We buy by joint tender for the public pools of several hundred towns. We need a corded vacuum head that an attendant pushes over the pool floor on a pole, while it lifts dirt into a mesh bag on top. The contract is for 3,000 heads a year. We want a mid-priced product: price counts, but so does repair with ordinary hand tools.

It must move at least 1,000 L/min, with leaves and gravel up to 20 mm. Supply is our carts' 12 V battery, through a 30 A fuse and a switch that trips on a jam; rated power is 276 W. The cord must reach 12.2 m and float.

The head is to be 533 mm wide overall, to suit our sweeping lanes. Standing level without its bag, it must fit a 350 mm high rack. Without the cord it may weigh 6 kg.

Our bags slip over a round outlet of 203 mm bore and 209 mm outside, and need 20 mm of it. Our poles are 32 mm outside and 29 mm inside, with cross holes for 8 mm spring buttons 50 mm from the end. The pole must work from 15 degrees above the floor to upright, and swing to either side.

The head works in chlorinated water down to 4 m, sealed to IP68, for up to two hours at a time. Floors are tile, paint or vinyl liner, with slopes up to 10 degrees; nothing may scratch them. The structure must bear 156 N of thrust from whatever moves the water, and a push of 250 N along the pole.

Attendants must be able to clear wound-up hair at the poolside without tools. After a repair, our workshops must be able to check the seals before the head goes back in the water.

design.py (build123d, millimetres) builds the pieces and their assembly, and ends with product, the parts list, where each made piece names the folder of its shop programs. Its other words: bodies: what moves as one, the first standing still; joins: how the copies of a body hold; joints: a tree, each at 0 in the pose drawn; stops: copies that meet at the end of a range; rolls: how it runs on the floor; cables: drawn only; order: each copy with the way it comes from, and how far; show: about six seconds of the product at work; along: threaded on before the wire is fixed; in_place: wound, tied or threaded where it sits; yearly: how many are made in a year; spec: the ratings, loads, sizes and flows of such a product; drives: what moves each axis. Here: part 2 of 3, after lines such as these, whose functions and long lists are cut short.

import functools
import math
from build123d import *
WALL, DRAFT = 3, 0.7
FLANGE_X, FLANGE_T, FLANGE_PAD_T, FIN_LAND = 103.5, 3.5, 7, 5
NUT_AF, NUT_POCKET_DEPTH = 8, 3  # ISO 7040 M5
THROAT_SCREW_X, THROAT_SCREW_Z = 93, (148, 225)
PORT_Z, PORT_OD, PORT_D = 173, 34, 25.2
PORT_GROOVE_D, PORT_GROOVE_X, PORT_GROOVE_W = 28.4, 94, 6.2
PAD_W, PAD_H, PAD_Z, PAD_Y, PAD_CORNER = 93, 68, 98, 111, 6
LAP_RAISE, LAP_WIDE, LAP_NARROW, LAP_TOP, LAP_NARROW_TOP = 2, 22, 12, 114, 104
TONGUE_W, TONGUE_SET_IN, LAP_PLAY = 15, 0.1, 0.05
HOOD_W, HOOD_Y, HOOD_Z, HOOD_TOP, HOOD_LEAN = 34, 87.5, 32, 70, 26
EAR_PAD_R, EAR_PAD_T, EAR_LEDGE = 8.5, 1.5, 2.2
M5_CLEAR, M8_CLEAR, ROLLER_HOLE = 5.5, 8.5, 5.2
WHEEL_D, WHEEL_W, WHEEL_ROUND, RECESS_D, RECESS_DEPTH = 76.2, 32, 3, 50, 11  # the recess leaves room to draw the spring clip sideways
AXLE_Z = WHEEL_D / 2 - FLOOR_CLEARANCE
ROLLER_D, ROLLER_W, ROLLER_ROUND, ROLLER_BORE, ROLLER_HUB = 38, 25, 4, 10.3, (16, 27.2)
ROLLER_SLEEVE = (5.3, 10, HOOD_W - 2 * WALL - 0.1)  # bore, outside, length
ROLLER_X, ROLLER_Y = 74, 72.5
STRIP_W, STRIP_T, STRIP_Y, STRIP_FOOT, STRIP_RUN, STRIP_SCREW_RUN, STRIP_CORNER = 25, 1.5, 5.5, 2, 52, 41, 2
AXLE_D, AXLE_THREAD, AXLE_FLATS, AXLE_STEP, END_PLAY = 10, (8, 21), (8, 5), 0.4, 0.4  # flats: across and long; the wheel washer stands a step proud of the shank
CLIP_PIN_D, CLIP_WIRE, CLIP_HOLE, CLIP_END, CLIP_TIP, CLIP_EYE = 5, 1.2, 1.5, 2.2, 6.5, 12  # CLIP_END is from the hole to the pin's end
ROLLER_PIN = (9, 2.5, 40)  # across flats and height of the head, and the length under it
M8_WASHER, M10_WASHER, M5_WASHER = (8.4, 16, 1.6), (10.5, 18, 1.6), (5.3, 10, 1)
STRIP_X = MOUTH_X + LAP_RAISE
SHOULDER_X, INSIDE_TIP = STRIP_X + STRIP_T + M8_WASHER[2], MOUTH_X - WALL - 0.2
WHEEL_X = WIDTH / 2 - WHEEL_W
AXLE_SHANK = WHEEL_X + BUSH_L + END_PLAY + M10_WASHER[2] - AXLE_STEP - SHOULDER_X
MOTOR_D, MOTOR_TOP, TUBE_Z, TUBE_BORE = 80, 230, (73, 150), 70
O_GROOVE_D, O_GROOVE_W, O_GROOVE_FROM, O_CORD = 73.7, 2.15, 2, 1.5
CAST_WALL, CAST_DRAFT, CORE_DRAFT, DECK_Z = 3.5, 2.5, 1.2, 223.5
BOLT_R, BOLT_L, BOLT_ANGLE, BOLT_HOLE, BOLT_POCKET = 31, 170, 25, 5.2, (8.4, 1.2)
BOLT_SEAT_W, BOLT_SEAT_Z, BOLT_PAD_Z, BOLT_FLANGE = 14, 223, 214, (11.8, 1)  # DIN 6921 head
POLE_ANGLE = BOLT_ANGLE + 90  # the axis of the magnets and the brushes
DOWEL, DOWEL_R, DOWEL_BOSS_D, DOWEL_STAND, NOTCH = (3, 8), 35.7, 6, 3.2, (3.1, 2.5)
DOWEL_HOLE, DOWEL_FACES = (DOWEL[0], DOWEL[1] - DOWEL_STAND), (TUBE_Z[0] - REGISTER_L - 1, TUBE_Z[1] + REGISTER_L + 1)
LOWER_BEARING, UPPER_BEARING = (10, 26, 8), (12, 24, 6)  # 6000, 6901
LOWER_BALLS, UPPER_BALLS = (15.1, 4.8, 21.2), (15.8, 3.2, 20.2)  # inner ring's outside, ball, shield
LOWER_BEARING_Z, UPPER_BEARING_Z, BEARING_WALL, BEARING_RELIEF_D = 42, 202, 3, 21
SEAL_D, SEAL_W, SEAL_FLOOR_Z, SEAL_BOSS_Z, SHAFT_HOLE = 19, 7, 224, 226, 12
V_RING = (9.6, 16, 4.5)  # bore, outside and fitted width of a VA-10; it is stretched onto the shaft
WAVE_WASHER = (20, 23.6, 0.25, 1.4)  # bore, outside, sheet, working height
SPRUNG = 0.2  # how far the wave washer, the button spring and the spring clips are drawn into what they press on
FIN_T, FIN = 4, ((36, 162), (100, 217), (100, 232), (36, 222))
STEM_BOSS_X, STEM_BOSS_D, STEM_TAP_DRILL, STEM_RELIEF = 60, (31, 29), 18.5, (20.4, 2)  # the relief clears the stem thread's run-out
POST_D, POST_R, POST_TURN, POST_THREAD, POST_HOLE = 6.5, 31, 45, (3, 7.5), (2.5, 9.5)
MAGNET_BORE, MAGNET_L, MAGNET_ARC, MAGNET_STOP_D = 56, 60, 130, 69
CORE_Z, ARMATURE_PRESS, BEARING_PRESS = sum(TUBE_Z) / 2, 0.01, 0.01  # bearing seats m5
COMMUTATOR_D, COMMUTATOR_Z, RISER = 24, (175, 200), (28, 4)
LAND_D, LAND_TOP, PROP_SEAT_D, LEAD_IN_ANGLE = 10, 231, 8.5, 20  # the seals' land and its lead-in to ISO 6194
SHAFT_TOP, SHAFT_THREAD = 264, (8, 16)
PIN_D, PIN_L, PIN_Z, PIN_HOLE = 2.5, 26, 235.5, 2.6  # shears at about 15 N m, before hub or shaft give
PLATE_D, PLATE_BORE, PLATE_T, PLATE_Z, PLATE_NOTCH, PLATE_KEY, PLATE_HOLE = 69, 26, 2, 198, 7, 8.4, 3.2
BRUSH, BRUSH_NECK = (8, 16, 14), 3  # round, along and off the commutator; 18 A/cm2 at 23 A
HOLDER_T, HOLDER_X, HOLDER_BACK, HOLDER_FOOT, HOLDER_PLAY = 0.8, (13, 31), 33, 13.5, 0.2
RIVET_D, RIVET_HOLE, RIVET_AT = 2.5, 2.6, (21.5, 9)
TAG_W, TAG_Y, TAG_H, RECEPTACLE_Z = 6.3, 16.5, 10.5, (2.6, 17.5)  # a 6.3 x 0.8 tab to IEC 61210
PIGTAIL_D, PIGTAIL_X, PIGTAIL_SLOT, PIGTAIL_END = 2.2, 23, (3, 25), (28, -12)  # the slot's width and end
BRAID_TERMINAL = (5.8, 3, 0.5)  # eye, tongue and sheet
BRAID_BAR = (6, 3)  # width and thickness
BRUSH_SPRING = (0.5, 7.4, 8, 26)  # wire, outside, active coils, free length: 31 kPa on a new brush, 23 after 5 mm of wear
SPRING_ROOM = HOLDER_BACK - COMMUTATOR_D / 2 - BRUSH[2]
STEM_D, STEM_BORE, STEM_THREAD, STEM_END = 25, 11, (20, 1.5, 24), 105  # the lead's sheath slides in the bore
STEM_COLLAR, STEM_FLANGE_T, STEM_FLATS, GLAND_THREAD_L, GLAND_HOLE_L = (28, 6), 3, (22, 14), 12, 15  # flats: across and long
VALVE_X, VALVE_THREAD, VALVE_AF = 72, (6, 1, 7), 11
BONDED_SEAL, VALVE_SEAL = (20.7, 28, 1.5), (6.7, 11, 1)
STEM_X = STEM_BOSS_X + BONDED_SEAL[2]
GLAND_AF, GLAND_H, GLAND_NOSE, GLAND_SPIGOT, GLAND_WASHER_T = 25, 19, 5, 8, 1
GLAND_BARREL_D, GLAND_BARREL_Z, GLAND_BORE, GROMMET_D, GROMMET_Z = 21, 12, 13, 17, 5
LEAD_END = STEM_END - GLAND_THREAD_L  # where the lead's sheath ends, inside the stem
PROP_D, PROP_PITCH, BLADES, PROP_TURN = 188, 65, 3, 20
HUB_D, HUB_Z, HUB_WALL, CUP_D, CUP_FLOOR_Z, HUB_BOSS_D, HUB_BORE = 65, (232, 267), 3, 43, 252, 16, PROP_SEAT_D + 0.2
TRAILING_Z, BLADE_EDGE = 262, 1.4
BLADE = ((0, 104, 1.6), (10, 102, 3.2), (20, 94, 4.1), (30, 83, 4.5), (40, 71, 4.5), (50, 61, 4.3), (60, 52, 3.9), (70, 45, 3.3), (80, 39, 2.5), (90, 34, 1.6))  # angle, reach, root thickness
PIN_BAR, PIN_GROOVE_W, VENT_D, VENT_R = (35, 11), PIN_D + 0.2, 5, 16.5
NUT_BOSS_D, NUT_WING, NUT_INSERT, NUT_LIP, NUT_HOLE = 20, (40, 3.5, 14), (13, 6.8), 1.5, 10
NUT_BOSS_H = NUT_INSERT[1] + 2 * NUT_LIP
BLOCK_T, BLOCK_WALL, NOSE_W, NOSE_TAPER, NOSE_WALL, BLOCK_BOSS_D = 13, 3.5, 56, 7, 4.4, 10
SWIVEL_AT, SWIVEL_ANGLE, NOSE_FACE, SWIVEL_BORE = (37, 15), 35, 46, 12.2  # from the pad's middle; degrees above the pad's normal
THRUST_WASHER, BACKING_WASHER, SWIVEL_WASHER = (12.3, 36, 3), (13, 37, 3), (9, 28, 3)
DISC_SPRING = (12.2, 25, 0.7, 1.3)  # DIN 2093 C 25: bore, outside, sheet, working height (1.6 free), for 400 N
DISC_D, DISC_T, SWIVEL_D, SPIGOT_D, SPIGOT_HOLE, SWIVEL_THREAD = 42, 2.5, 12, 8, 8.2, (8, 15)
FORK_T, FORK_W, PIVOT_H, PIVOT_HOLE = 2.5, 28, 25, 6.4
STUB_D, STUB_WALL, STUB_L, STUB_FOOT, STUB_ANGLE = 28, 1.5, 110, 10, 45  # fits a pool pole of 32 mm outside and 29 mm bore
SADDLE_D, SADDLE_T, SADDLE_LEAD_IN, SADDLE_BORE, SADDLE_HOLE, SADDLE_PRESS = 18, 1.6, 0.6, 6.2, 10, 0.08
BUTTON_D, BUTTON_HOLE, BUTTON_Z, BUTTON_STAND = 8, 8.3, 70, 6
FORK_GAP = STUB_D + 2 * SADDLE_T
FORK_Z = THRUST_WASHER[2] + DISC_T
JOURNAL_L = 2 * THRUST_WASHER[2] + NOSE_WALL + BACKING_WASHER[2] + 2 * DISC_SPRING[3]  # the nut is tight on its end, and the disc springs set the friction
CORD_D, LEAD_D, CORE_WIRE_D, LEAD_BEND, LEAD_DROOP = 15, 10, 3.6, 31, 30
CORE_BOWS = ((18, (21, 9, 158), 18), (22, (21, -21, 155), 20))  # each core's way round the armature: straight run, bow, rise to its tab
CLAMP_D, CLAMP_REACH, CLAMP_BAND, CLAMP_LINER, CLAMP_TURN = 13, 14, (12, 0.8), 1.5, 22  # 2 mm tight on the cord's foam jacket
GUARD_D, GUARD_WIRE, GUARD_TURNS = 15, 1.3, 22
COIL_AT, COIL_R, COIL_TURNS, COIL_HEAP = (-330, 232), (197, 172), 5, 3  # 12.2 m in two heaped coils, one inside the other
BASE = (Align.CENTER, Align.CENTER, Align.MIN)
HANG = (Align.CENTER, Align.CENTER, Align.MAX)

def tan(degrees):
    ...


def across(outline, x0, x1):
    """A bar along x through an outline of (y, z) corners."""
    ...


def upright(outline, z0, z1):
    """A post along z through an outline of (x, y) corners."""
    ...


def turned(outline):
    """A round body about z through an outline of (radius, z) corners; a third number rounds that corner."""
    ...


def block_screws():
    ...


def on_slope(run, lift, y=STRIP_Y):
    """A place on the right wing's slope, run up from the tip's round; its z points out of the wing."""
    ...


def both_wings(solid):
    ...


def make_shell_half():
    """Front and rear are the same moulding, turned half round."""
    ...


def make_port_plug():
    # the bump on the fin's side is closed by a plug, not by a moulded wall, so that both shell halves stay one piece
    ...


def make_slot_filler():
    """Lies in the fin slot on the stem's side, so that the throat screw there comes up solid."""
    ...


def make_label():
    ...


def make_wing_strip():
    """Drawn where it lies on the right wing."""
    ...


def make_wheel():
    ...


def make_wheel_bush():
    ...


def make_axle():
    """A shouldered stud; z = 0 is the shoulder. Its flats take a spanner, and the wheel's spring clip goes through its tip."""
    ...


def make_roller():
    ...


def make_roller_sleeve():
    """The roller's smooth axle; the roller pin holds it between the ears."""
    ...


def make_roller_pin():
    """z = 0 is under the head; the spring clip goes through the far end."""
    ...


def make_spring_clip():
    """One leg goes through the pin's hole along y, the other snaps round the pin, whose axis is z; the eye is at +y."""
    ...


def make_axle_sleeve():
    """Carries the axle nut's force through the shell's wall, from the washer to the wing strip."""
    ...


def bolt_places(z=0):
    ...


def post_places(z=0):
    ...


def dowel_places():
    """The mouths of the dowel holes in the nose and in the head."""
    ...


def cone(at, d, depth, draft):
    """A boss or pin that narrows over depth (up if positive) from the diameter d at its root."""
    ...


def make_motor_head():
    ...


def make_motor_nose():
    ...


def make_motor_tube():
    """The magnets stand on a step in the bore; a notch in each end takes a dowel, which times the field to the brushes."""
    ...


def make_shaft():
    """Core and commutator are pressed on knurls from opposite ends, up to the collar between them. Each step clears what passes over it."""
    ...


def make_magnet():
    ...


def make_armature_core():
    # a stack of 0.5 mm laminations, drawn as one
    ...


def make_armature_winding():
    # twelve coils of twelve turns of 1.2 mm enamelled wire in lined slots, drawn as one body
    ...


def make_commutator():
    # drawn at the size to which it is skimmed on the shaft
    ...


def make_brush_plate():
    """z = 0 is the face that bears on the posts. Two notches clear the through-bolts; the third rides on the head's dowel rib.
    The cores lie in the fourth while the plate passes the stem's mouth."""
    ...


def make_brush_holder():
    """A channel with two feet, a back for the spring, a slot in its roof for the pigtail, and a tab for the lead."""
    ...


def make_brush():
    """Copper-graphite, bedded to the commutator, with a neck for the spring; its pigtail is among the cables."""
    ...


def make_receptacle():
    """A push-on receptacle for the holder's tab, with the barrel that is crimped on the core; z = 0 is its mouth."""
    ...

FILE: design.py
def make_braid_bar():
    """Lies on the brush plate's back, where the holder's rivet keeps it, and takes the braid's screw."""
    wide, thick = BRAID_BAR
    with BuildPart() as part:
        with BuildSketch():
            SlotOverall(2 * RIVET_AT[1] + wide, wide, rotation=90)
            for y, d in ((RIVET_AT[1], RIVET_HOLE), (-RIVET_AT[1], POST_THREAD[0])):
                with Locations((0, y)):
                    Circle(d / 2, mode=Mode.SUBTRACT)
        extrude(amount=thick)
    return part.part


def make_braid_terminal():
    """Lies on the holder's foot under the braid's screw, whose axis is z; the braid ends on its tongue."""
    eye, tongue, sheet = BRAID_TERMINAL
    with BuildPart() as part:
        with BuildSketch():
            with BuildLine():
                Line((0, 0), (1.2 * (PIGTAIL_END[0] - RIVET_AT[0]), 1.2 * (PIGTAIL_END[1] + RIVET_AT[1])))
            trace(line_width=tongue)
            Circle(eye / 2)
            Circle(PLATE_HOLE / 2, mode=Mode.SUBTRACT)
        extrude(amount=sheet)
    return part.part


def make_brush_spring():
    wire, outside = BRUSH_SPRING[:2]
    return ring(outside - 2 * wire, outside, SPRING_ROOM)


def make_stem():
    """Carries the leads and the motor's right side; z = 0 is the flange on the bonded seal. The flats take a spanner and seat the valve."""
    (thread_d, _, thread_l), (flats, flat_l) = STEM_THREAD, STEM_FLATS
    length = STEM_END - STEM_X
    with BuildPart() as part:
        Cylinder(thread_d / 2, thread_l, align=HANG)
        chamfer(part.edges().sort_by(Axis.Z)[0], 1)
        Cylinder(STEM_D / 2, length, align=BASE)
        Cylinder(STEM_COLLAR[0] / 2, STEM_FLANGE_T, align=BASE)
        with Locations((0, 0, PORT_GROOVE_X - STEM_X)):
            Cylinder(STEM_COLLAR[0] / 2, STEM_COLLAR[1])
        with Locations((0, 0, length)):
            CounterBoreHole(STEM_BORE / 2, STEM_TAP_DRILL / 2, GLAND_HOLE_L)
            Hole(thread_d / 2, GLAND_THREAD_L)
        with Locations((0, 0, VALVE_X - STEM_X)):
            with PolarLocations(flats / 2, 2):
                Box(STEM_D, STEM_D, flat_l, align=(Align.MIN, Align.CENTER, Align.CENTER), mode=Mode.SUBTRACT)
            Cylinder(VALVE_THREAD[0] / 2, STEM_D, rotation=(0, 90, 0), align=BASE, mode=Mode.SUBTRACT)
    return part.part


# ---------------------------------------------------------------- propeller
def blade_height(angle):
    return TRAILING_Z - PROP_PITCH * angle / 360


def swept(section):
    """A loft round the hub through section(height, reach, root thickness), a list of (radius, z) at each station of the blade."""
    return Solid.make_loft([Wire.make_polygon([Vector(r, 0, z).rotate(Axis.Z, angle) for r, z in section(blade_height(angle), reach, root)]) for angle, reach, root in BLADE])


def under_blade(reach):
    """The room from a blade's middle down past the hub."""
    inner = HUB_D / 2 - HUB_WALL + 1
    return swept(lambda z, _, root: [(inner, HUB_Z[0] - 5), (reach, HUB_Z[0] - 5), (reach, z), (inner, z)])


def round_hub(solid):
    return [solid.rotate(Axis.Z, 360 * k / BLADES) for k in range(BLADES)]


@functools.cache
def propeller_blade():
    inner = HUB_D / 2 - HUB_WALL + 0.5
    with BuildPart() as part:
        add(swept(lambda z, reach, root: [(inner, z - root / 2), (reach, z - BLADE_EDGE / 2), (reach, z + BLADE_EDGE / 2), (inner, z + root / 2)]))
        Cylinder(PROP_D / 2, HUB_Z[1], align=BASE, mode=Mode.INTERSECT)
    return part.part


@functools.cache
def hub_outside():
    """The hub narrows upward, and under each blade downward, as it leaves the mould."""
    (low, top), r = HUB_Z, HUB_D / 2
    lean = (top - low) * tan(DRAFT)
    with BuildPart() as part:
        add(turned([(0, low), (r, low), (r - lean, top), (0, top)]))
        fillet(part.edges().sort_by(Axis.Z)[-1], 2.5)
        add(round_hub(turned([(0, low), (r + 0.05, low), (r + lean, top), (0, top)]) & under_blade(r + 5)))
    return part.part


def hub_cup():
    r, top = CUP_D / 2, HUB_Z[1]
    return turned([(0, CUP_FLOOR_Z), (r - 1.3, CUP_FLOOR_Z), (r - 0.3, CUP_FLOOR_Z + 1), (r, top - 1), (r + 1, top), (0, top)])


@functools.cache
def hub_hollow():
    """The hub's underside: cored round the cup and the boss, with bore, vents and the drive pin's groove, which is cored deep outside the boss."""
    (low, top), r, cup, floor = HUB_Z, HUB_D / 2 - HUB_WALL, CUP_D / 2 + HUB_WALL, CUP_FLOOR_Z - HUB_WALL
    boss = HUB_BOSS_D / 2
    with BuildPart() as part:
        add(turned([(0, low), (r, low), (r - 0.5, top - HUB_WALL), (cup, top - HUB_WALL), (cup - 0.4, floor), (boss, floor), (boss - 0.4, low + 1), (0, low + 1)]))
        with BuildSketch(Plane.XY.offset(low + 1)):
            SlotOverall(*PIN_BAR)
        extrude(amount=floor - low, taper=-DRAFT, mode=Mode.SUBTRACT)
        with BuildSketch(Plane.XY.offset(low)):
            SlotOverall(PIN_L + 1.5, PIN_GROOVE_W + 0.1)
        extrude(amount=PIN_Z + PIN_D / 2 - low, taper=DRAFT)
        with BuildSketch(Plane.XY.offset(low)):
            with PolarLocations(boss - 0.3, 2):
                Rectangle(PIN_L / 2 - boss + 0.3, PIN_GROOVE_W, align=(Align.MIN, Align.CENTER))
        extrude(amount=floor - low, taper=DRAFT)
        add(cone((0, 0, low), HUB_BORE + 0.4, CUP_FLOOR_Z - low, 0.55))
        with Locations((0, 0, floor)):
            with PolarLocations(VENT_R, 4, 45):
                Cylinder(VENT_D / 2, HUB_WALL, align=BASE)
    return part.part


def make_propeller():
    """Three blades; turning anticlockwise from above, it drives the water up."""
    with BuildPart() as part:
        add(hub_outside())
        add(round_hub(propeller_blade()))
        add([hub_cup(), hub_hollow()], mode=Mode.SUBTRACT)
    return part.part


@functools.cache
def propeller_nut_outside():
    span, thick, high = NUT_WING
    with BuildPart() as part:
        for turn in (0, 90):
            with BuildSketch():
                SlotOverall(span, thick, rotation=turn)
            extrude(amount=high, taper=1)
        add(turned([(0, NUT_BOSS_H), (NUT_BOSS_D / 2 - 1, NUT_BOSS_H), (NUT_BOSS_D / 2 + 2, high + 1), (0, high + 1)]), mode=Mode.SUBTRACT)
        add(cone((0, 0, 0), NUT_BOSS_D, NUT_BOSS_H, 1))
    return part.part


def make_propeller_nut():
    """Four wings for the fingers, moulded round a hexagon nut."""
    with BuildPart() as part:
        add(propeller_nut_outside())
        add(hexagon(*NUT_INSERT).moved(Pos(0, 0, NUT_LIP)), mode=Mode.SUBTRACT)
        Hole(NUT_HOLE / 2)
    return part.part


def make_nut_insert():
    with BuildPart() as part:
        add(hexagon(*NUT_INSERT))
        Hole(SHAFT_THREAD[0] / 2)
    return part.part


# ---------------------------------------------------------------- pole mount
NOSE = Plane((0, *SWIVEL_AT), x_dir=(1, 0, 0), z_dir=Vector(0, 1, 0).rotate(Axis.X, SWIVEL_ANGLE))


def block_body(depth):
    """Base and slanted nose of the yoke block, depth under the skin; y = 0 lies on the pad."""
    face = NOSE.offset(-NOSE_WALL if depth else 0)
    top, chin = PAD_H / 2 - 0.6 - depth, face.from_local_coords((0, NOSE_FACE / 2 - depth, 0))
    brow_y = face.origin.Y - (top - face.origin.Z) * tan(SWIVEL_ANGLE)
    root = BLOCK_T - depth - 1
    with BuildPart() as nose:
        add(across([(root, chin.Z - (chin.Y - root) * tan(SWIVEL_ANGLE)), (chin.Y, chin.Z), (brow_y, top), (root, top + 0.3)], -NOSE_W, NOSE_W))
        half = NOSE_W / 2 - depth
        add(upright([(-half, BLOCK_T), (-half, 0), (half, 0), (half, BLOCK_T), (half - 50 * tan(NOSE_TAPER), BLOCK_T + 50), (50 * tan(NOSE_TAPER) - half, BLOCK_T + 50)], -PAD_H, PAD_H), mode=Mode.INTERSECT)
    with BuildPart() as part:
        with BuildSketch(Plane.XZ):
            RectangleRounded(PAD_W - 2 * depth, PAD_H - 2 * depth, PAD_CORNER - depth / 2)
        extrude(amount=depth - BLOCK_T, taper=1)
        add(nose.part)
    return part.part


@functools.cache
def block_hollow():
    """The block's inside, round its four screw bosses, with their holes."""
    with BuildPart() as part:
        add(block_body(BLOCK_WALL))
        for x, z in block_screws():
            with BuildSketch(Plane.XZ):
                with Locations((x, z)):
                    Circle(BLOCK_BOSS_D / 2)
                    Rectangle(PAD_W / 4, 2.4, align=(Align.MIN if x > 0 else Align.MAX, Align.CENTER))
            extrude(amount=-BLOCK_T, taper=-DRAFT, mode=Mode.SUBTRACT)
            add(Solid.make_cone(M5_CLEAR / 2 + BLOCK_T * tan(DRAFT), M5_CLEAR / 2, BLOCK_T, Plane((x, 0, z), z_dir=(0, 1, 0))))
    return part.part


def make_yoke_block():
    with BuildPart() as part:
        add(block_body(0))
        add(block_hollow(), mode=Mode.SUBTRACT)
        with Locations(NOSE.location):
            Hole(SWIVEL_BORE / 2, NOSE_WALL + 1)
    return part.part


def make_thrust_washer():
    return ring(*THRUST_WASHER)


def make_yoke_disc():
    return ring(SPIGOT_HOLE, DISC_D, DISC_T)


def make_yoke_pin():
    """z = 0 is the shoulder under the disc; the spigot is plug-welded in the fork."""
    thread_d, thread_l = SWIVEL_THREAD
    with BuildPart() as part:
        Cylinder(thread_d / 2, JOURNAL_L + thread_l, align=HANG)
        chamfer(part.edges().sort_by(Axis.Z)[0], 1)
        Cylinder(SWIVEL_D / 2, JOURNAL_L, align=HANG)
        Cylinder(SPIGOT_D / 2, DISC_T + FORK_T, align=BASE)
    return part.part


def make_yoke_fork():
    # drawn as the pivot bolt holds it; its legs stand 0.2 further open each for the stub to go in
    half = FORK_GAP / 2 + FORK_T / 2
    with BuildPart() as part:
        with BuildSketch(Plane.XZ):
            with BuildLine():
                FilletPolyline((-half, 2 * PIVOT_H), (-half, FORK_T / 2), (half, FORK_T / 2), (half, 2 * PIVOT_H), radius=1.5 * FORK_T)
            trace(line_width=FORK_T)
        extrude(amount=FORK_W / 2, both=True)
        with BuildSketch(Plane.YZ):
            SlotCenterToCenter(2 * PIVOT_H, FORK_W, rotation=90)
            with Locations((0, PIVOT_H)):
                Circle(PIVOT_HOLE / 2, mode=Mode.SUBTRACT)
        extrude(amount=FORK_GAP, both=True, mode=Mode.INTERSECT)
        Hole(SPIGOT_HOLE / 2)
    return part.part


def stub_holes():
    return (0, SADDLE_HOLE), (BUTTON_Z, BUTTON_HOLE)


def make_pole_stub():
    """z = 0 is the pivot; the pole slides over the free end and catches on the two buttons."""
    with BuildPart() as part:
        add(ring(STUB_D - 2 * STUB_WALL, STUB_D, STUB_L).moved(Pos(0, 0, -STUB_FOOT)))
        for z, d in stub_holes():
            with Locations((0, 0, z)):
                Cylinder(d / 2, 2 * STUB_D, rotation=(0, 90, 0), mode=Mode.SUBTRACT)
    return part.part


def pivot_bush_bore():
    length = FORK_GAP / 2
    return Solid.make_cone(SADDLE_BORE / 2, SADDLE_BORE / 2 + length * tan(0.5), length)


@functools.cache
def pivot_bush_outside():
    r, spigot, high, edge = SADDLE_D / 2, (SADDLE_HOLE + SADDLE_PRESS) / 2, SADDLE_T + 3.5, SADDLE_LEAD_IN
    with BuildPart() as part:
        add(turned([(0, 0), (r - edge, 0), (r, edge), (r - high * tan(1), high), (0, high)]))
        with Locations((0, 0, FORK_GAP / 2)):
            Cylinder(STUB_D / 2, 2 * SADDLE_D, rotation=(0, 90, 0), mode=Mode.SUBTRACT)
        add(turned([(0, 0), (spigot, 0), (spigot, high - 0.5), (spigot - 0.2, FORK_GAP / 2 - edge), (spigot - 0.2 - edge / 2, FORK_GAP / 2), (0, FORK_GAP / 2)]))
    return part.part


def make_pivot_bush():
    """A saddle on the stub, whose flat face at z = 0 rubs on the fork. A light press keeps it on until the fork shuts it in.
    The two spigots meet inside the tube, so the pivot bolt can't crush it."""
    with BuildPart() as part:
        add(pivot_bush_outside())
        add(pivot_bush_bore(), mode=Mode.SUBTRACT)
    return part.part


def make_button_spring():
    """A double snap button; the buttons stand on x, the spring runs toward -z."""
    wide, thick, long = 10, 0.6, 48
    seat = math.sqrt((STUB_D - 2 * STUB_WALL) ** 2 - wide**2) / 2 + SPRUNG
    x, flat = seat - thick / 2, BUTTON_D / 2 + 2
    with BuildPart() as button:
        with Locations((seat, 0, 0)):
            Cylinder(BUTTON_D / 2, STUB_D / 2 + BUTTON_STAND - seat, rotation=(0, 90, 0), align=BASE)
        fillet(button.edges().sort_by(Axis.X)[-1], 0.3 * BUTTON_D)
    with BuildPart() as part:
        with BuildSketch(Plane.XZ):
            with BuildLine():
                FilletPolyline((x, flat), (x, -flat), (2.4, flat - long), (-2.4, flat - long), (-x, -flat), (-x, flat), radius=1.8)
            trace(line_width=thick)
        extrude(amount=wide / 2, both=True)
        add(both_wings(button.part))
    return part.part


# ---------------------------------------------------------------- standard parts
def ring(bore, outside, thick):
    with BuildPart() as part:
        with BuildSketch():
            Circle(outside / 2)
            Circle(bore / 2, mode=Mode.SUBTRACT)
        extrude(amount=thick)
    return part.part


def hexagon(flats, high, both_ends=True):
    r, corner, edge = flats / 2, 0.58 * flats, 0.06 * flats
    with BuildPart() as part:
        with BuildSketch():
            RegularPolygon(r, 6, major_radius=False)
        extrude(amount=high)
        foot = [(r - 0.05, 0), (corner, edge)] if both_ends else [(corner, 0)]
        add(turned([(0, 0), *foot, (corner, high - edge), (r - 0.05, high), (0, high)]), mode=Mode.INTERSECT)
    return part.part


def pan_screw(d, length, head_d, head_h):
    with BuildPart() as part:
        Cylinder(head_d / 2, head_h, align=BASE)
        fillet(part.edges().sort_by(Axis.Z)[-1], 0.55 * head_h)
        Cylinder(d / 2, length, align=HANG)
        chamfer(part.edges().sort_by(Axis.Z)[0], 0.12 * d)
        for turn in (0, 90):
            with Locations(Location((0, 0, head_h), (0, 0, turn))):
                Box(0.5 * head_d, 0.2 * d, head_h, mode=Mode.SUBTRACT)
    return part.part


def m5_screw(length):
    return pan_screw(5, length, 9.5, 3.7)


def lock_nut(d, flats, high, total):
    with BuildPart() as part:
        add(hexagon(flats, high))
        add(turned([(0, high), (0.47 * flats, high), (0.4 * flats, total), (0, total)]))
        Hole(d / 2)
    return part.part


def o_ring(bore, cord):
    with BuildPart() as part:
        Torus((bore + cord) / 2, cord / 2)
    return part.part


def make_pivot_bolt():
    with BuildPart() as part:
        add(hexagon(10, 4))
        Cylinder(3, 45, align=HANG)
        chamfer(part.edges().sort_by(Axis.Z)[0], 0.6)
    return part.part


def make_through_bolt():
    with BuildPart() as part:
        add(hexagon(8, 5.4, False))
        Cylinder(BOLT_FLANGE[0] / 2, BOLT_FLANGE[1], align=BASE)
        Cylinder(2.5, BOLT_L, align=HANG)
        chamfer(part.edges().sort_by(Axis.Z)[0], 0.6)
    return part.part


def pin(d, length):
    with BuildPart() as part:
        Cylinder(d / 2, length, align=BASE)
        chamfer(part.edges().filter_by(GeomType.CIRCLE), d / 10)
    return part.part


def make_disc_spring():
    bore, outside, sheet, high = DISC_SPRING
    with BuildPart() as part:
        add(turned([(outside / 2, 0), (outside / 2, sheet), (bore / 2, high), (bore / 2, high - sheet)]))
    return part.part


def make_rivet():
    grip, head = PLATE_T + HOLDER_T + BRAID_BAR[1], [(0.875 * RIVET_D, 0), (0.6 * RIVET_D, 0.45 * RIVET_D), (0, 0.6 * RIVET_D)]
    with BuildPart() as part:
        add(turned([(RIVET_D / 2, 0), *head, *[(r, -grip - z) for r, z in head[::-1]], (RIVET_D / 2, -grip)]))
    return part.part


def inner_ring(size, balls):
    (bore, outside, width), (land, ball, _) = size, balls
    with BuildPart() as part:
        add(ring(bore, land, width))
        with Locations((0, 0, width / 2)):
            Torus((bore + outside) / 4, ball / 2 + 0.02, mode=Mode.SUBTRACT)
    return part.part


def outer_ring(size, balls):
    # with its shields, and the balls drawn as one ring
    (bore, outside, width), (land, ball, shield) = size, balls
    with BuildPart() as part:
        add(ring(land + 0.2, outside, width))
        chamfer(part.edges().filter_by(GeomType.CIRCLE).group_by(SortBy.RADIUS)[-1], 0.3)
        for z in (0, width - 0.3):
            add(ring(land, shield, 0.3).moved(Pos(0, 0, z)), mode=Mode.SUBTRACT)
        with Locations((0, 0, width / 2)):
            Torus((bore + outside) / 4, ball / 2)
    return part.part


def make_shaft_seal():
    """The open side, which faces the pressure, is at +z."""
    r, room = LAND_D / 2, (SEAL_D - LAND_D) / 2
    case = [(0.93, 0), (1, 0.1), (1, 0.9), (0.93, 1), (0.76, 1), (0.72, 0.95), (0.72, 0.28)]
    lip = [(0.3, 0.28), (0.25, 0.42), (0.3, 0.56), (0.4, 0.62), (0.4, 0.72), (0.3, 0.95), (0.23, 0.95), (0, 0.72), (0.2, 0.28), (0.22, 0)]
    with BuildPart() as part:
        add(turned([(r + a * room, b * SEAL_W) for a, b in case] + [(r + a * SEAL_W, b * SEAL_W) for a, b in lip]))
    return part.part


def make_v_ring():
    """Turns with the shaft and keeps sand off the seals; its lip runs on the head at z = 0."""
    bore, outside, wide = V_RING
    r, lip = bore / 2, outside / 2
    with BuildPart() as part:
        add(turned([(r, 1.3), (lip - 0.4, 0), (lip, 0), (lip, 0.4), (r + 1.2, 1.7), (lip, 2), (lip - 1, wide), (r, wide)]))
    return part.part


def make_wave_washer():
    bore, outside, sheet, high = WAVE_WASHER
    wave = lambda r: Edge.make_spline([Vector(r, 0, (high + SPRUNG - sheet) / 2 * (1 + math.cos(math.radians(3 * a)))).rotate(Axis.Z, a) for a in range(0, 360, 10)], periodic=True)
    with BuildPart() as part:
        extrude(Face.make_surface_from_curves(wave(bore / 2), wave(outside / 2)), amount=sheet, dir=(0, 0, 1))
    return part.part


def make_pressure_valve():
    """A tank valve with its cap, through which the housing is pressurised."""
    with BuildPart() as part:
        Cylinder(VALVE_THREAD[0] / 2, VALVE_THREAD[2], align=HANG)
        add(hexagon(VALVE_AF, 4))
        add(turned([(0, 4), (3.8, 4), (3.8, 8), (4.8, 8), (4.8, 17), (3.8, 18), (0, 18)]))
    return part.part


def make_gland_body():
    r, barrel = STEM_THREAD[0] / 2, GLAND_BARREL_D / 2
    with BuildPart() as part:
        add(turned([(0, -GLAND_SPIGOT), (r - 0.7, -GLAND_SPIGOT), (r, 0.7 - GLAND_SPIGOT), (r, GLAND_WASHER_T), (barrel, GLAND_WASHER_T), (barrel, GLAND_BARREL_Z), (0, GLAND_BARREL_Z)]))
        add(hexagon(GLAND_AF, GROMMET_Z - GLAND_WASHER_T, False).moved(Pos(0, 0, GLAND_WASHER_T)))
        with Locations((0, 0, GLAND_BARREL_Z)):
            CounterBoreHole(GLAND_BORE / 2, GROMMET_D / 2, GLAND_BARREL_Z - GROMMET_Z)
    return part.part


def make_gland_washer():
    return ring(STEM_THREAD[0] + 0.2, GLAND_AF, GLAND_WASHER_T)


def grommet_cone():
    """The grommet's nose, which the cord nut squeezes onto the lead."""
    return [(GROMMET_D / 2, GLAND_BARREL_Z + 1), (GROMMET_D / 2 - 1.5, GLAND_H - 2)]


def make_gland_grommet():
    with BuildPart() as part:
        add(turned([(LEAD_D / 2, GROMMET_Z), (GROMMET_D / 2, GROMMET_Z), *grommet_cone(), (LEAD_D / 2, GLAND_H - 2)]))
    return part.part


def make_gland_nut():
    foot, barrel = GROMMET_Z + 0.5, GLAND_BARREL_D / 2
    with BuildPart() as part:
        with Locations((0, 0, foot)):
            Cylinder(0.48 * GLAND_AF, GLAND_H - foot, align=BASE)
        fillet(part.edges().sort_by(Axis.Z)[-1], 3.5)
        add(hexagon(GLAND_AF, GLAND_BARREL_Z - foot, False).moved(Pos(0, 0, foot)))
        with Locations((0, 0, GLAND_H)):
            Cylinder(GUARD_D / 2 - GUARD_WIRE, GLAND_NOSE, align=BASE)
        add(turned([(0, foot), (barrel, foot), (barrel, GLAND_BARREL_Z + 0.1), *grommet_cone(), (0, GLAND_H - 2)]), mode=Mode.SUBTRACT)
        Hole(LEAD_D / 2 + 0.2)
    return part.part


def make_clamp_band():
    """A cushioned P-clip: the cord runs along y above x = 0, the screw is at +x."""
    wide, t = CLAMP_BAND
    r, bend, end = CLAMP_D / 2 + CLAMP_LINER + t / 2, 1.5 + t / 2, CLAMP_REACH + 6
    loop_z, leg_z = r + t / 2, 1.5 * t + 0.02
    fall = math.degrees(math.asin((loop_z - leg_z - bend) / (r + bend)))
    bend_x = (r + bend) * math.cos(math.radians(fall))
    with BuildPart() as part:
        with BuildLine(Plane.XZ) as path:
            Line((end, t / 2), (0, t / 2))
            CenterArc((0, loop_z), r, -90, -270 - fall)
            CenterArc((bend_x, leg_z + bend), bend, 180 - fall, 90 + fall)
            Line((bend_x, leg_z), (end, leg_z))
        with BuildSketch(Plane((end, 0, t / 2), x_dir=(0, 1, 0), z_dir=(-1, 0, 0))):
            Rectangle(wide, t)
        sweep(path=path.line)
        with Locations((CLAMP_REACH, 0)):
            Cylinder(2.65, 10, mode=Mode.SUBTRACT)
        fillet(part.edges().filter_by(Axis.Z).group_by(Axis.X)[-1], 0.4 * wide)
    return part.part


def make_clamp_cushion():
    wide, t = CLAMP_BAND
    with BuildPart() as part:
        with BuildSketch(Plane.YZ) as channel:
            with Locations((0, (t + CLAMP_LINER - 0.8) / 2)):
                Rectangle(wide + 2.4, t + CLAMP_LINER + 0.8)
            with Locations((0, t / 2)):
                Rectangle(wide + 0.1, t + 0.1, mode=Mode.SUBTRACT)
            with Locations((0, -0.5)):
                Rectangle(wide - 4, 1.2, mode=Mode.SUBTRACT)
        revolve(channel.sketch, axis=Axis((0, 0, CLAMP_D / 2 + CLAMP_LINER + t), (0, 1, 0)), revolution_arc=290)
        split(bisect_by=Plane.XY)
    return part.part


# ---------------------------------------------------------------- places
TILT = math.degrees(math.asin((WHEEL_D - ROLLER_D) / 2 / ROLLER_Y))
POSE = Pos(0, 0, WHEEL_D / 2) * Rot(-TILT, 0, 0) * Pos(0, 0, -AXLE_Z)
SIDES = (Rot(0, 0, 180), Rot(0, 0, 0))  # left wing, right wing
OUT_X, OUT_Y, FLIP = Rot(0, 90, 0), Rot(-90, 0, 0), Rot(180, 0, 0)
ROLLERS = [(x, y) for y in (-ROLLER_Y, ROLLER_Y) for x in (-1, 1)]
EAR_SPAN = HOOD_W / 2 + EAR_PAD_T + 0.05
BLOCK = Pos(0, PAD_Y, PAD_Z)
SWIVEL = BLOCK * NOSE.location
PIVOT = SWIVEL * Pos(0, 0, FORK_Z + PIVOT_H)
STUB = PIVOT * Rot(STUB_ANGLE, 0, 0)
FIELD = Rot(0, 0, POLE_ANGLE)
PLATE = FIELD * Pos(0, 0, PLATE_Z + PLATE_T) * FLIP
HOLDERS = [PLATE * Rot(0, 0, turn) * Pos(0, 0, PLATE_T) for turn in (0, 180)]
ROTOR = Rot(0, 0, PROP_TURN)
VALVE = Pos(VALVE_X, 0, PORT_Z - STEM_FLATS[0] / 2) * FLIP
GLAND = Pos(STEM_END, 0, PORT_Z) * OUT_X
CLAMP = BLOCK * Pos(block_screws()[0][0], BLOCK_T, block_screws()[0][1]) * OUT_Y * Rot(0, 0, 90 + CLAMP_TURN) * Pos(-CLAMP_REACH, 0, 0)
CLAMP_EYE = CLAMP * Pos(0, 0, CLAMP_D / 2 + CLAMP_LINER + CLAMP_BAND[1])
CORD_WAY = Vector(-1, 0, 0).rotate(Axis.Y, CLAMP_TURN)


def on_axle(x):
    return [side * Pos(x, 0, AXLE_Z) * OUT_X for side in SIDES]


def on_rollers(offset):
    """Places on the four roller axes, offset outboard of each roller; z points outboard."""
    return [Pos(x * (ROLLER_X + offset), y, AXLE_Z) * Rot(0, 90 * x, 0) for x, y in ROLLERS]


def on_throat_screws(y):
    """Places y from the seam toward the screws' heads; each half holds the nuts of its left flange, so the right screws come from the front."""
    return [side * Pos(THROAT_SCREW_X, -y, z) * Rot(math.copysign(90, y), 0, 90) for side in SIDES for z in THROAT_SCREW_Z]


def on_tab(holder, z):
    return holder * Pos(RIVET_AT[0], TAG_Y, z)


def on_block_screws(y, way):
    return [BLOCK * Pos(x, y, z) * Rot(-90 * way, 0, 0) for x, z in block_screws()]


@functools.cache
def lead_path():
    """The black lead's loop from the cord nut back to the clamp."""
    start, end = Vector(STEM_END + GLAND_H + GLAND_NOSE, 0, PORT_Z), CLAMP_EYE.position - CORD_WAY * 22
    back = Vector(0, 1, 0).rotate(Axis.X, -LEAD_DROOP)
    turn = start + (LEAD_BEND, 0, 0) + back * LEAD_BEND
    return Wire([Edge.make_tangent_arc(start, (1, 0, 0), turn), Edge.make_bezier(turn, turn + back * 50, end - CORD_WAY * 50, end)])


def make_spring_guard():
    """Two close turns on the cord nut's nose, then an open coil round the lead as far as the cord's jacket."""
    path, steps = lead_path(), 12 * GUARD_TURNS
    course = [(path @ 0 + (GUARD_WIRE / 2 - GLAND_NOSE + k * (GUARD_WIRE + 0.6) / 12, 0, 0), path % 0) for k in range(27)]
    course += [(path @ (k / steps), path % (k / steps)) for k in range(1, steps - 2)]
    points = [centre + (way.cross(Vector(0, 0, 1)).normalized() * (GUARD_D - GUARD_WIRE) / 2).rotate(Axis((0, 0, 0), way), 30 * k) for k, (centre, way) in enumerate(course)]
    with BuildPart() as part:
        with BuildLine():
            coil = Spline(points)
        with BuildSketch(Plane(coil @ 0, z_dir=coil % 0)):
            Circle(GUARD_WIRE / 2)
        sweep(is_frenet=True)
    return part.part


def copies(piece, places):
    return [place * piece for place in places]


if __name__ == "__main__":
    m5_nut, m8_nut, m5_washer = lock_nut(5, NUT_AF, 4.7, 6.2), lock_nut(8, 13, 6.8, 9.2), ring(*M5_WASHER)
    under_tongue, under_nose, journal_end = TONGUE_SET_IN - WALL, -NOSE_WALL - THRUST_WASHER[2], THRUST_WASHER[2] - JOURNAL_L
    assembly = Compound(children=[
        *copies(make_shell_half(), SIDES[::-1]),  # Shell half
        Pos(STEM_COLLAR[1] / 2 - PORT_GROOVE_X, 0, PORT_Z) * Rot(0, -90, 0) * make_port_plug(),  # Port plug-1

        Pos(0, FIN_T / 2, 0) * Rot(90, 0, 0) * make_slot_filler(),  # Slot filler-1
        Pos(0, -PAD_Y, PAD_Z) * Rot(90, 0, 0) * make_label(),  # Label-1
        *copies(m5_screw(20), on_throat_screws(FLANGE_PAD_T)),  # Throat screw
        *copies(m5_nut, on_throat_screws(NUT_POCKET_DEPTH - FLANGE_PAD_T)),  # Throat nut
        *copies(make_wing_strip(), SIDES),  # Wing strip
        *copies(m5_screw(16), [side * on_slope(STRIP_SCREW_RUN, LAP_RAISE + STRIP_T) for side in SIDES]),  # Strip screw
        *copies(m5_washer, [side * on_slope(STRIP_SCREW_RUN, under_tongue) * FLIP for side in SIDES]),  # Strip washer
        *copies(m5_nut, [side * on_slope(STRIP_SCREW_RUN, under_tongue - M5_WASHER[2]) * FLIP for side in SIDES]),  # Strip nut
        *copies(make_wheel(), on_axle(WHEEL_X)),  # Wheel
        *copies(make_wheel_bush(), on_axle(WHEEL_X)),  # Wheel bush
        *copies(make_axle(), on_axle(SHOULDER_X)),  # Axle
        *copies(ring(*M10_WASHER), on_axle(SHOULDER_X + AXLE_SHANK + AXLE_STEP - M10_WASHER[2])),  # Wheel washer
        *copies(ring(*M8_WASHER), on_axle(STRIP_X + STRIP_T) + on_axle(INSIDE_TIP - M8_WASHER[2])),  # Axle washer
        *copies(make_axle_sleeve(), on_axle(INSIDE_TIP)),  # Axle sleeve
        *copies(m8_nut, [place * FLIP for place in on_axle(INSIDE_TIP - M8_WASHER[2])]),  # Axle nut
        *copies(make_roller(), on_rollers(0)),  # Roller
        *copies(make_roller_sleeve(), on_rollers(-ROLLER_SLEEVE[2] / 2)),  # Roller sleeve
        *copies(make_roller_pin(), on_rollers(EAR_SPAN)),  # Roller pin
        *copies(make_spring_clip(), [place * Pos(0, 0, CLIP_END - ROLLER_PIN[2]) * SIDES[n // 2] for n, place in enumerate(on_rollers(EAR_SPAN))] + on_axle(SHOULDER_X + AXLE_SHANK + AXLE_STEP + CLIP_WIRE / 2)),  # Spring clip
        Location() * make_motor_head(),  # Motor head-1
        Location() * make_motor_tube(),  # Motor tube-1
        Location() * make_motor_nose(),  # Motor nose-1
        *copies(o_ring(73, O_CORD), [Pos(0, 0, z + way * (O_GROOVE_FROM + O_GROOVE_W / 2)) for z, way in zip(TUBE_Z, (-1, 1))]),  # Housing O-ring
        *copies(pin(*DOWEL), [Pos(place) * Pos(0, 0, -back) for place, back in zip(dowel_places(), (DOWEL_HOLE[1], DOWEL_STAND))]),  # Housing dowel
        *copies(make_through_bolt(), map(Pos, bolt_places(BOLT_SEAT_Z))),  # Through-bolt
        *copies(o_ring(5, O_CORD), map(Pos, bolt_places(BOLT_SEAT_Z - BOLT_POCKET[1] / 2))),  # Bolt O-ring
        *copies(make_magnet(), [FIELD * Pos(0, 0, CORE_Z) * Rot(0, 0, turn - MAGNET_ARC / 2) for turn in (0, 180)]),  # Magnet
        *copies(make_shaft_seal(), [Pos(0, 0, SEAL_FLOOR_Z - SEAL_W) * turn for turn in (Location(), FLIP)]),  # Shaft seal
        Pos(0, 0, SEAL_BOSS_Z) * make_v_ring(),  # V-ring-1
        Pos(0, 0, UPPER_BEARING_Z + UPPER_BEARING[2]) * make_wave_washer(),  # Wave washer-1
        Pos(0, 0, LOWER_BEARING_Z) * outer_ring(LOWER_BEARING, LOWER_BALLS),  # Bearing outer ring-1
        Pos(0, 0, LOWER_BEARING_Z) * inner_ring(LOWER_BEARING, LOWER_BALLS),  # Bearing inner ring-1
        Pos(0, 0, UPPER_BEARING_Z) * outer_ring(UPPER_BEARING, UPPER_BALLS),  # Upper bearing outer ring-1
        Pos(0, 0, UPPER_BEARING_Z) * inner_ring(UPPER_BEARING, UPPER_BALLS),  # Upper bearing inner ring-1
        ROTOR * make_shaft(),  # Shaft-1
        Pos(0, 0, CORE_Z) * make_armature_core(),  # Armature core-1
        Pos(0, 0, CORE_Z) * make_armature_winding(),  # Armature winding-1
        Pos(0, 0, COMMUTATOR_Z[0]) * make_commutator(),  # Commutator-1
        PLATE * make_brush_plate(),  # Brush plate-1
        *copies(make_brush_holder(), HOLDERS),  # Brush holder
        *copies(make_rivet(), [holder * Pos(*RIVET_AT, HOLDER_T) for holder in HOLDERS]),  # Holder rivet
        *copies(make_braid_terminal(), [holder * Pos(RIVET_AT[0], -RIVET_AT[1], HOLDER_T) for holder in HOLDERS]),  # Braid terminal
        *copies(pan_screw(3, 8, 5.6, 2.4), [holder * Pos(RIVET_AT[0], -RIVET_AT[1], HOLDER_T + BRAID_TERMINAL[2]) for holder in HOLDERS]),  # Braid screw
        *copies(make_braid_bar(), [holder * Pos(RIVET_AT[0], 0, -PLATE_T - BRAID_BAR[1]) for holder in HOLDERS]),  # Braid bar
        *copies(make_brush(), [holder * Pos(0, 0, HOLDER_PLAY / 2) for holder in HOLDERS]),  # Brush
        *copies(make_brush_spring(), [holder * Pos(HOLDER_BACK - SPRING_ROOM, 0, (BRUSH[1] + HOLDER_PLAY) / 2) * OUT_X for holder in HOLDERS]),  # Brush spring
        *copies(make_receptacle(), [on_tab(holder, RECEPTACLE_Z[0]) for holder in HOLDERS]),  # Lead receptacle
        *copies(pan_screw(3, 8, 5.6, 2.4), [Pos(place) * FLIP for place in post_places(PLATE_Z)]),  # Plate screw
        Pos(STEM_BOSS_X, 0, PORT_Z) * OUT_X * ring(*BONDED_SEAL),  # Stem seal-1
        Pos(STEM_X, 0, PORT_Z) * OUT_X * make_stem(),  # Stem-1
        VALVE * ring(*VALVE_SEAL),  # Valve seal-1
        VALVE * Pos(0, 0, VALVE_SEAL[2]) * make_pressure_valve(),  # Pressure valve-1
        GLAND * make_gland_washer(),  # Gland washer-1
        GLAND * make_gland_body(),  # Gland body-1
        GLAND * make_gland_grommet(),  # Gland grommet-1
        GLAND * make_gland_nut(),  # Cord nut-1
        Location() * make_spring_guard(),  # Spring guard-1
        ROTOR * Pos(-PIN_L / 2, 0, PIN_Z) * OUT_X * pin(PIN_D, PIN_L),  # Drive pin-1
        ROTOR * make_propeller(),  # Propeller-1
        ROTOR * Pos(0, 0, CUP_FLOOR_Z) * make_propeller_nut(),  # Propeller nut-1
        ROTOR * Pos(0, 0, CUP_FLOOR_Z + NUT_LIP) * make_nut_insert(),  # Nut insert-1
        BLOCK * make_yoke_block(),  # Yoke block-1
        *copies(m5_screw(25), on_block_screws(BLOCK_T + 2 * CLAMP_BAND[1] + 0.02, 1)[:1] + on_block_screws(BLOCK_T, 1)[1:]),  # Block screw
        *copies(m5_nut, [place * Rot(0, 0, 90) for place in on_block_screws(-WALL, -1)]),  # Block nut
        CLAMP * make_clamp_band(),  # Cord clamp-1
        CLAMP * make_clamp_cushion(),  # Clamp cushion-1
        *copies(make_thrust_washer(), [SWIVEL, SWIVEL * Pos(0, 0, under_nose)]),  # Thrust washer
        SWIVEL * Pos(0, 0, THRUST_WASHER[2]) * make_yoke_pin(),  # Yoke pin-1
        SWIVEL * Pos(0, 0, THRUST_WASHER[2]) * make_yoke_disc(),  # Yoke disc-1
        SWIVEL * Pos(0, 0, FORK_Z) * make_yoke_fork(),  # Yoke fork-1
        SWIVEL * Pos(0, 0, under_nose) * FLIP * ring(*BACKING_WASHER),  # Backing washer-1
        *copies(make_disc_spring(), [SWIVEL * Pos(0, 0, under_nose - BACKING_WASHER[2]) * FLIP, SWIVEL * Pos(0, 0, journal_end)]),  # Disc spring
        SWIVEL * Pos(0, 0, journal_end) * FLIP * ring(*SWIVEL_WASHER),  # Swivel washer-1
        SWIVEL * Pos(0, 0, journal_end - SWIVEL_WASHER[2]) * FLIP * m8_nut,  # Swivel nut-1
        STUB * make_pole_stub(),  # Pole stub-1
        STUB * Pos(0, 0, BUTTON_Z) * make_button_spring(),  # Button spring-1
        *copies(make_pivot_bush(), [STUB * side * Pos(-FORK_GAP / 2, 0, 0) * OUT_X for side in SIDES[::-1]]),  # Pivot bush
        PIVOT * Pos(FORK_GAP / 2 + FORK_T, 0, 0) * OUT_X * make_pivot_bolt(),  # Pivot bolt-1
        PIVOT * SIDES[0] * Pos(FORK_GAP / 2 + FORK_T, 0, 0) * OUT_X * lock_nut(6, 10, 5.2, 7),  # Pivot nut-1
    ]).locate(POSE)


# ---------------------------------------------------------------- product
def at(*point):
    """A point of the head's frame, as the head stands."""
    return [round(v, 3) for v in (POSE * Pos(*point)).position]


def way(*direction):
    return [round(v, 5) for v in Vector(*direction).normalized().rotate(Axis.X, -TILT)]


def each(name, *numbers):
    return [f"{name}-{n}" for n in numbers]


def put(names, direction=None, travel=40):
    step = {"put": [names] if isinstance(names, str) else names}
    return step | {"from": way(*Vector(direction)), "travel": travel} if direction else step


def put_by(name, *moves):
    """Straight moves from its place outward."""
    return {"put": [name], "path": [list(move.rotate(Axis.X, -TILT)) for move in moves]}


def made(folder, material, finish, **more):
    return {"folder": folder, "material": material, "finish": finish, **more}


def bought(name, material="stainless steel 316", finish="stainless steel", **more):
    return {"bought": name, "material": material, "finish": finish, **more}


def thread(male, d, pitch, start, end):
    return {"male": male, "d": d, "pitch": pitch, "from": list(start), "to": list(end)}


def hinge(name, on, moves, point, axis, **more):
    return {"name": name, "type": "hinge", "on": on, "moves": moves, "at": at(point), "axis": way(*Vector(axis)), **more}


def cable(d, finish, points):
    """points: (place, direction) as the head stands."""
    return {"d": d, "finish": finish, "through": [["head", list(place), list(direction)] for place, direction in points]}


def along(path, count):
    return [(at(path @ (k / count)), way(*(path % (k / count)))) for k in range(count + 1)]


def motor_lead(side):
    """One core from the lead's end in the stem to its receptacle on a brush holder's tab."""
    tag = on_tab(HOLDERS[side < 0], RECEPTACLE_Z[1] - 2).position
    y = side * (CORE_WIRE_D / 2 + 0.1)
    start, mouth = Vector(LEAD_END, y, PORT_Z), Vector(MOTOR_D / 2 - 3, y, PORT_Z)
    run, bow, rise = CORE_BOWS[side < 0]
    return along(Edge.make_line(start, mouth), 1)[:1] + along(Edge.make_bezier(mouth, mouth - (run, 0, 0), bow, tag - (0, 0, rise), tag), 7)


def pigtail(holder):
    """A brush's braid: out through the slot in the holder's roof, round a free loop, and down to its terminal on the holder's foot."""
    rise = BRUSH[1] + 4
    corners = [(PIGTAIL_X, 0, BRUSH[1]), (PIGTAIL_X, 0, rise), (*PIGTAIL_END, rise), (*PIGTAIL_END, HOLDER_T + BRAID_TERMINAL[2])]
    start, up, over, end = [(holder * Pos(corner)).position for corner in corners]
    return [(at(start), way(*DOWN)), *along(Edge.make_tangent_arc(up, DOWN, over), 4), (at(end), way(*UP))]


def cord_points():
    """The floating cord: through the clamp, behind the left wing and down into its coil on the floor."""
    eye, (cx, cy), (outer, inner), steps = CLAMP_EYE.position, COIL_AT, COIL_R, 8 * COIL_TURNS
    rise = [eye - CORD_WAY * 22, eye + CORD_WAY * 14]
    points = [(at(p), way(*CORD_WAY)) for p in rise]
    course = [Vector(at(rise[1])), Vector(at(-35, 116, 160)), Vector(at(-110, 99, 147)), Vector(-200, 92, 109), Vector(-270, 61, 94)]
    for k in range(2 * steps + 5):
        turn = k / 8
        change = min(max(turn - COIL_TURNS + 0.25, 0) * 2, 1)
        layer = abs(COIL_TURNS - turn)
        radius = outer + (inner - outer) * change - COIL_HEAP * layer + 3 * math.sin(4.1 * turn)
        height = CORD_D / 2 + 0.5 + CORD_D * layer
        course.append(Vector(cx, cy, height) + Vector(0, -radius, 0).rotate(Axis.Z, -360 * turn))
    for before, here, after in zip(course, course[1:], course[2:] + [course[-1] * 2 - course[-2]]):
        points.append(([round(v, 1) for v in here], [round(v, 3) for v in (after - before).normalized()]))
    return points


def bare_end(side):
    end, heading = map(Vector, cord_points()[-1])
    start = end + (0, 0, side * (CORE_WIRE_D / 2 + 0.1))
    return [(start, heading), (start + heading * 60 + (0, 0, side * 5), heading)]


UP, DOWN, LEFT, RIGHT, FRONT, REAR = (0, 0, 1), (0, 0, -1), (-1, 0, 0), (1, 0, 0), (0, -1, 0), (0, 1, 0)
SWIVEL_WAY, STUB_WAY = Plane(SWIVEL).z_dir, Plane(STUB).z_dir
ROLLER_NAMES = ["front left roller", "front right roller", "rear left roller", "rear right roller"]
GLAND_NAME = "submersible cord gland M20 x 1.5 for a 10 mm cable, nylon, with stainless spring guard, IP68"
CLAMP_NAME = f"P-clip {CLAMP_D} mm, band 12 wide, rubber-lined stainless steel, M5"
WHITE, BLUE, STEEL, BLACK = "#f2f2f0 plastic", "#0f4c9c plastic", "stainless steel", "black paint"


def roller_steps(first):
    steps = []
    for n, out in ((first, -1), (first + 1, 1)):
        steps += [{"group": f"roller {n}", "steps": [put(f"Roller-{n}"), put(f"Roller sleeve-{n}", (out, 0, 0))]}, put(f"@roller {n}", DOWN),
                  put(f"Roller pin-{n}", (out, 0, 0), 50), put(f"Spring clip-{n}", FRONT if first < 3 else REAR, 20)]
    return steps


def wing_steps(n):
    out = Vector(2 * n - 3, 0, 0)
    normal = Plane(SIDES[n - 1] * on_slope(0, 0)).z_dir
    axle = [put(f"Axle washer-{n}", out, 20), put(f"Axle-{n}", out), put(f"Axle washer-{n + 2}", -out, 20), put(f"Axle nut-{n}", -out, 20)]
    wheel = [put(f"Wheel-{n}"), put(f"Wheel bush-{n}", -out)]
    return [put(f"Axle sleeve-{n}", out, 15), put(f"Wing strip-{n}", out + normal, 20), put(f"Strip screw-{n}", normal, 25), put(f"Strip washer-{n}", -normal, 15), put(f"Strip nut-{n}", -normal, 15),
            *axle, {"group": f"wheel {n}", "steps": wheel}, put(f"@wheel {n}", out), put(f"Wheel washer-{n}", out, 20),
            put_by(f"Spring clip-{n + 4}", Vector(0, out.X, 0) * 10, out * 30)]


def brush_steps(n):
    inward = -Plane(HOLDERS[n - 1]).x_dir
    # the rivets go in as plain shanks and are then set; the braids' screws take thread locker
    return [put(f"Brush holder-{n}", DOWN, 20), put(f"Braid bar-{n}", UP, 15), put(f"Holder rivet-{n}", DOWN, 20)] + [
        put_by(f"{name}-{n}", inward * run, Vector(DOWN) * 30) for name, run in (("Brush spring", 24), ("Brush", 20))] + [
        put(f"Braid terminal-{n}", DOWN, 20), put(f"Braid screw-{n}", DOWN, 20)]


product = {
    "name": "Corded pool vacuum head, 533 mm",
    "yearly": 3000,
    "pieces": {
        "Shell half": made("shell_half", "ABS", WHITE),
        "Port plug": made("port_plug", "ABS", WHITE),
        "Slot filler": made("slot_filler", "ABS", WHITE),
        "Label": made("label", "PET", "#0b3fb0 plastic"),
        "Throat screw": bought("ISO7045 M5x20"),
        "Throat nut": bought("ISO7040 M5"),
        "Wing strip": made("wing_strip", "stainless steel 316", STEEL),
        "Strip screw": bought("ISO7045 M5x16"),
        "Strip washer": bought("ISO7089 M5"),
        "Strip nut": bought("ISO7040 M5"),
        "Wheel": made("wheel", "TPU", BLUE),
        "Wheel bush": made("wheel_bush", "phosphor bronze", "bronze"),
        "Axle": made("axle", "stainless steel 316", STEEL, threads=[thread(True, AXLE_THREAD[0], 1.25, (0, 0, -2), (0, 0, -AXLE_THREAD[1]))]),
        "Wheel washer": bought("washer ISO 7092, 10.5 x 18 x 1.6", grams=2),
        "Axle washer": bought("ISO7089 M8"),
        "Axle sleeve": made("axle_sleeve", "stainless steel 316", STEEL),
        "Axle nut": bought("ISO7040 M8"),
        "Roller": made("roller", "TPU", BLUE),
        "Roller sleeve": made("roller_sleeve", "stainless steel 316", STEEL),
        "Roller pin": made("roller_pin", "stainless steel 316", STEEL),
        "Spring clip": bought("spring clip for a 5 mm pin, wire 1.2 mm, 21 long", "stainless spring steel 301", grams=0.4, flexible=True),
        "Motor head": made("motor_head", "aluminium A380", BLACK, threads=[thread(False, *STEM_THREAD[:2], (STEM_BOSS_X - STEM_RELIEF[1], 0, PORT_Z), (MOTOR_D / 2 - CAST_WALL, 0, PORT_Z))]),
        "Motor tube": made("motor_tube", "mild steel S235", BLACK),
        "Motor nose": made("motor_nose", "aluminium A380", BLACK),
        "Housing O-ring": bought("ORING 73x1.5", "rubber NBR", "black rubber"),
        "Housing dowel": bought("ISO2338 3x8"),
        "Through-bolt": bought(f"hex flange bolt M5 x {BOLT_L}, head to DIN 6921, thread 25 long", grams=29, threads=[thread(True, 5, 0.8, (0, 0, 25 - BOLT_L), (0, 0, -BOLT_L))]),
        "Bolt O-ring": bought("ORING 5x1.5", "rubber NBR", "black rubber"),
        "Magnet": bought("ferrite Y30H-2 arc magnet 70 x 56 x 60, Br 0.40 T, HcJ 310 kA/m, motor stator field", "ferrite", "dark grey", grams=145),
        "Shaft seal": bought("rotary shaft seal 10 x 19 x 7, type A, nbr, stainless spring", "rubber NBR", "black rubber", grams=3.4),
        "V-ring": bought("V-ring VA-10, nbr", "rubber NBR", "black rubber", grams=0.5),
        "Wave washer": bought("wave spring washer for bearing 6901, 23.6 x 20 x 0.25, 30 N", "spring steel", "bright steel", grams=0.3, flexible=True),
        "Bearing outer ring": {"bought": "BEARING 6000"},
        "Bearing inner ring": {"bought": "BEARING 6000"},
        "Upper bearing outer ring": {"bought": "BEARING 6901"},
        "Upper bearing inner ring": {"bought": "BEARING 6901"},
        "Shaft": made("shaft", "stainless steel 316", STEEL, threads=[thread(True, SHAFT_THREAD[0], 1.25, (0, 0, SHAFT_TOP), (0, 0, SHAFT_TOP - SHAFT_THREAD[1] + 2.5))]),
        "Armature core": bought("lamination stack 55 x 52, bore 13, 12 lined slots", "electrical steel M400-50A", "steel", grams=550),
        "Armature winding": bought("enamelled copper wire 1.2 mm, class 200, 32 m", "copper", "copper", grams=325),
        "Commutator": bought("moulded commutator 24 x 14 x 25, 12 bars with risers", "copper", "copper", grams=42),
        "Brush plate": made("brush_plate", "phenolic laminate", "brown plastic"),
        "Brush holder": made("brush_holder", "brass C260", "brass"),
        "Holder rivet": bought("RIVET 2.5x5.8", "brass C260", "brass"),
        "Braid terminal": bought("ring terminal M3, crimped on the brush's pigtail", "copper", "tin", grams=0.1),
        "Braid screw": bought("ISO7045 M3x8"),
        "Braid bar": made("braid_bar", "brass C260", "brass", threads=[thread(False, POST_THREAD[0], 0.5, (0, -RIVET_AT[1], BRAID_BAR[1]), (0, -RIVET_AT[1], 0))]),
        "Brush": bought("copper-graphite motor brush 8 x 16 x 14 with side pigtail, 12 V 30 A", "copper graphite", "dark grey", grams=8),
        "Brush spring": made("brush_spring", "stainless steel 304", STEEL),
        "Lead receptacle": bought("push-on crimp receptacle 6.3 x 0.8 for 4 mm2, tinned brass", "brass C260", "tin", grams=1.5),
        "Plate screw": bought("ISO7045 M3x8"),
        "Stem seal": bought("bonded seal M20, 20.7 x 28 x 1.5, stainless steel and NBR", grams=2.5),
        "Stem": made("stem", "aluminium 6061-T6", "black anodised aluminium", threads=[
            thread(True, *STEM_THREAD[:2], (0, 0, -3), (0, 0, -STEM_THREAD[2])),
            thread(False, *STEM_THREAD[:2], (0, 0, STEM_END - STEM_X), (0, 0, STEM_END - STEM_X - GLAND_THREAD_L)),
            thread(False, *VALVE_THREAD[:2], (STEM_FLATS[0] / 2, 0, VALVE_X - STEM_X), (STEM_BORE / 2, 0, VALVE_X - STEM_X))]),
        "Valve seal": bought("bonded seal M6, 6.7 x 11 x 1, stainless steel and NBR", grams=0.4),
        "Pressure valve": bought("tank valve M6 with cap, stainless steel", grams=10, threads=[thread(True, *VALVE_THREAD[:2], (0, 0, 0), (0, 0, -VALVE_THREAD[2]))]),
        "Gland washer": bought(GLAND_NAME, "rubber NBR", "black rubber", grams=0.2),
        "Gland body": bought(GLAND_NAME, "PA6", "black plastic", grams=4.5, threads=[thread(True, *STEM_THREAD[:2], (0, 0, GLAND_WASHER_T), (0, 0, -GLAND_SPIGOT))]),
        "Gland grommet": bought(GLAND_NAME, "rubber NBR", "black rubber", grams=1.8),
        "Cord nut": bought(GLAND_NAME, "PA6", "black plastic", grams=3.2),
        "Spring guard": bought(GLAND_NAME, "stainless spring steel 301", grams=12, flexible=True),
        "Drive pin": bought("ISO2338 2.5x26"),
        "Propeller": made("propeller", "PA6-GF30", "black plastic"),
        "Propeller nut": made("propeller_nut", "PA6-GF30", "black plastic"),
        "Nut insert": bought("ISO4032 M8"),
        "Yoke block": made("yoke_block", "PA6-GF30", "#1565a8 plastic"),
        "Block screw": bought("ISO7045 M5x25"),
        "Block nut": bought("ISO7040 M5"),
        "Cord clamp": bought(CLAMP_NAME, grams=6),
        "Clamp cushion": bought(CLAMP_NAME, "rubber EPDM", "black rubber", grams=1.4),
        "Thrust washer": made("thrust_washer", "acetal (POM)", "white plastic"),
        "Yoke pin": made("yoke_pin", "stainless steel 316", STEEL, threads=[thread(True, SWIVEL_THREAD[0], 1.25, (0, 0, -JOURNAL_L - 2.5), (0, 0, -JOURNAL_L - SWIVEL_THREAD[1]))]),
        "Yoke disc": made("yoke_disc", "stainless steel 316", STEEL),
        "Yoke fork": made("yoke_fork", "stainless steel 316", STEEL),
        "Backing washer": bought("large washer ISO7093 M12, 37 x 3", grams=22),
        "Disc spring": bought("disc spring DIN 2093 C, 25 x 12.2 x 0.7, 600 N", "stainless spring steel 301", grams=2.05, flexible=True),
        "Swivel washer": bought("extra large washer ISO7094 M8, 28 x 3", grams=13),
        "Swivel nut": bought("ISO7040 M8"),
        "Pole stub": made("pole_stub", "stainless steel 316", STEEL),
        "Button spring": bought("tube snap button 8 mm, double, standing 6 mm, for 28 mm tube", "stainless spring steel 301", grams=10, flexible=True),
        "Pivot bush": made("pivot_bush", "acetal (POM)", "black plastic"),
        "Pivot bolt": bought("ISO4017 M6x45"),
        "Pivot nut": bought("ISO7040 M6"),
    },
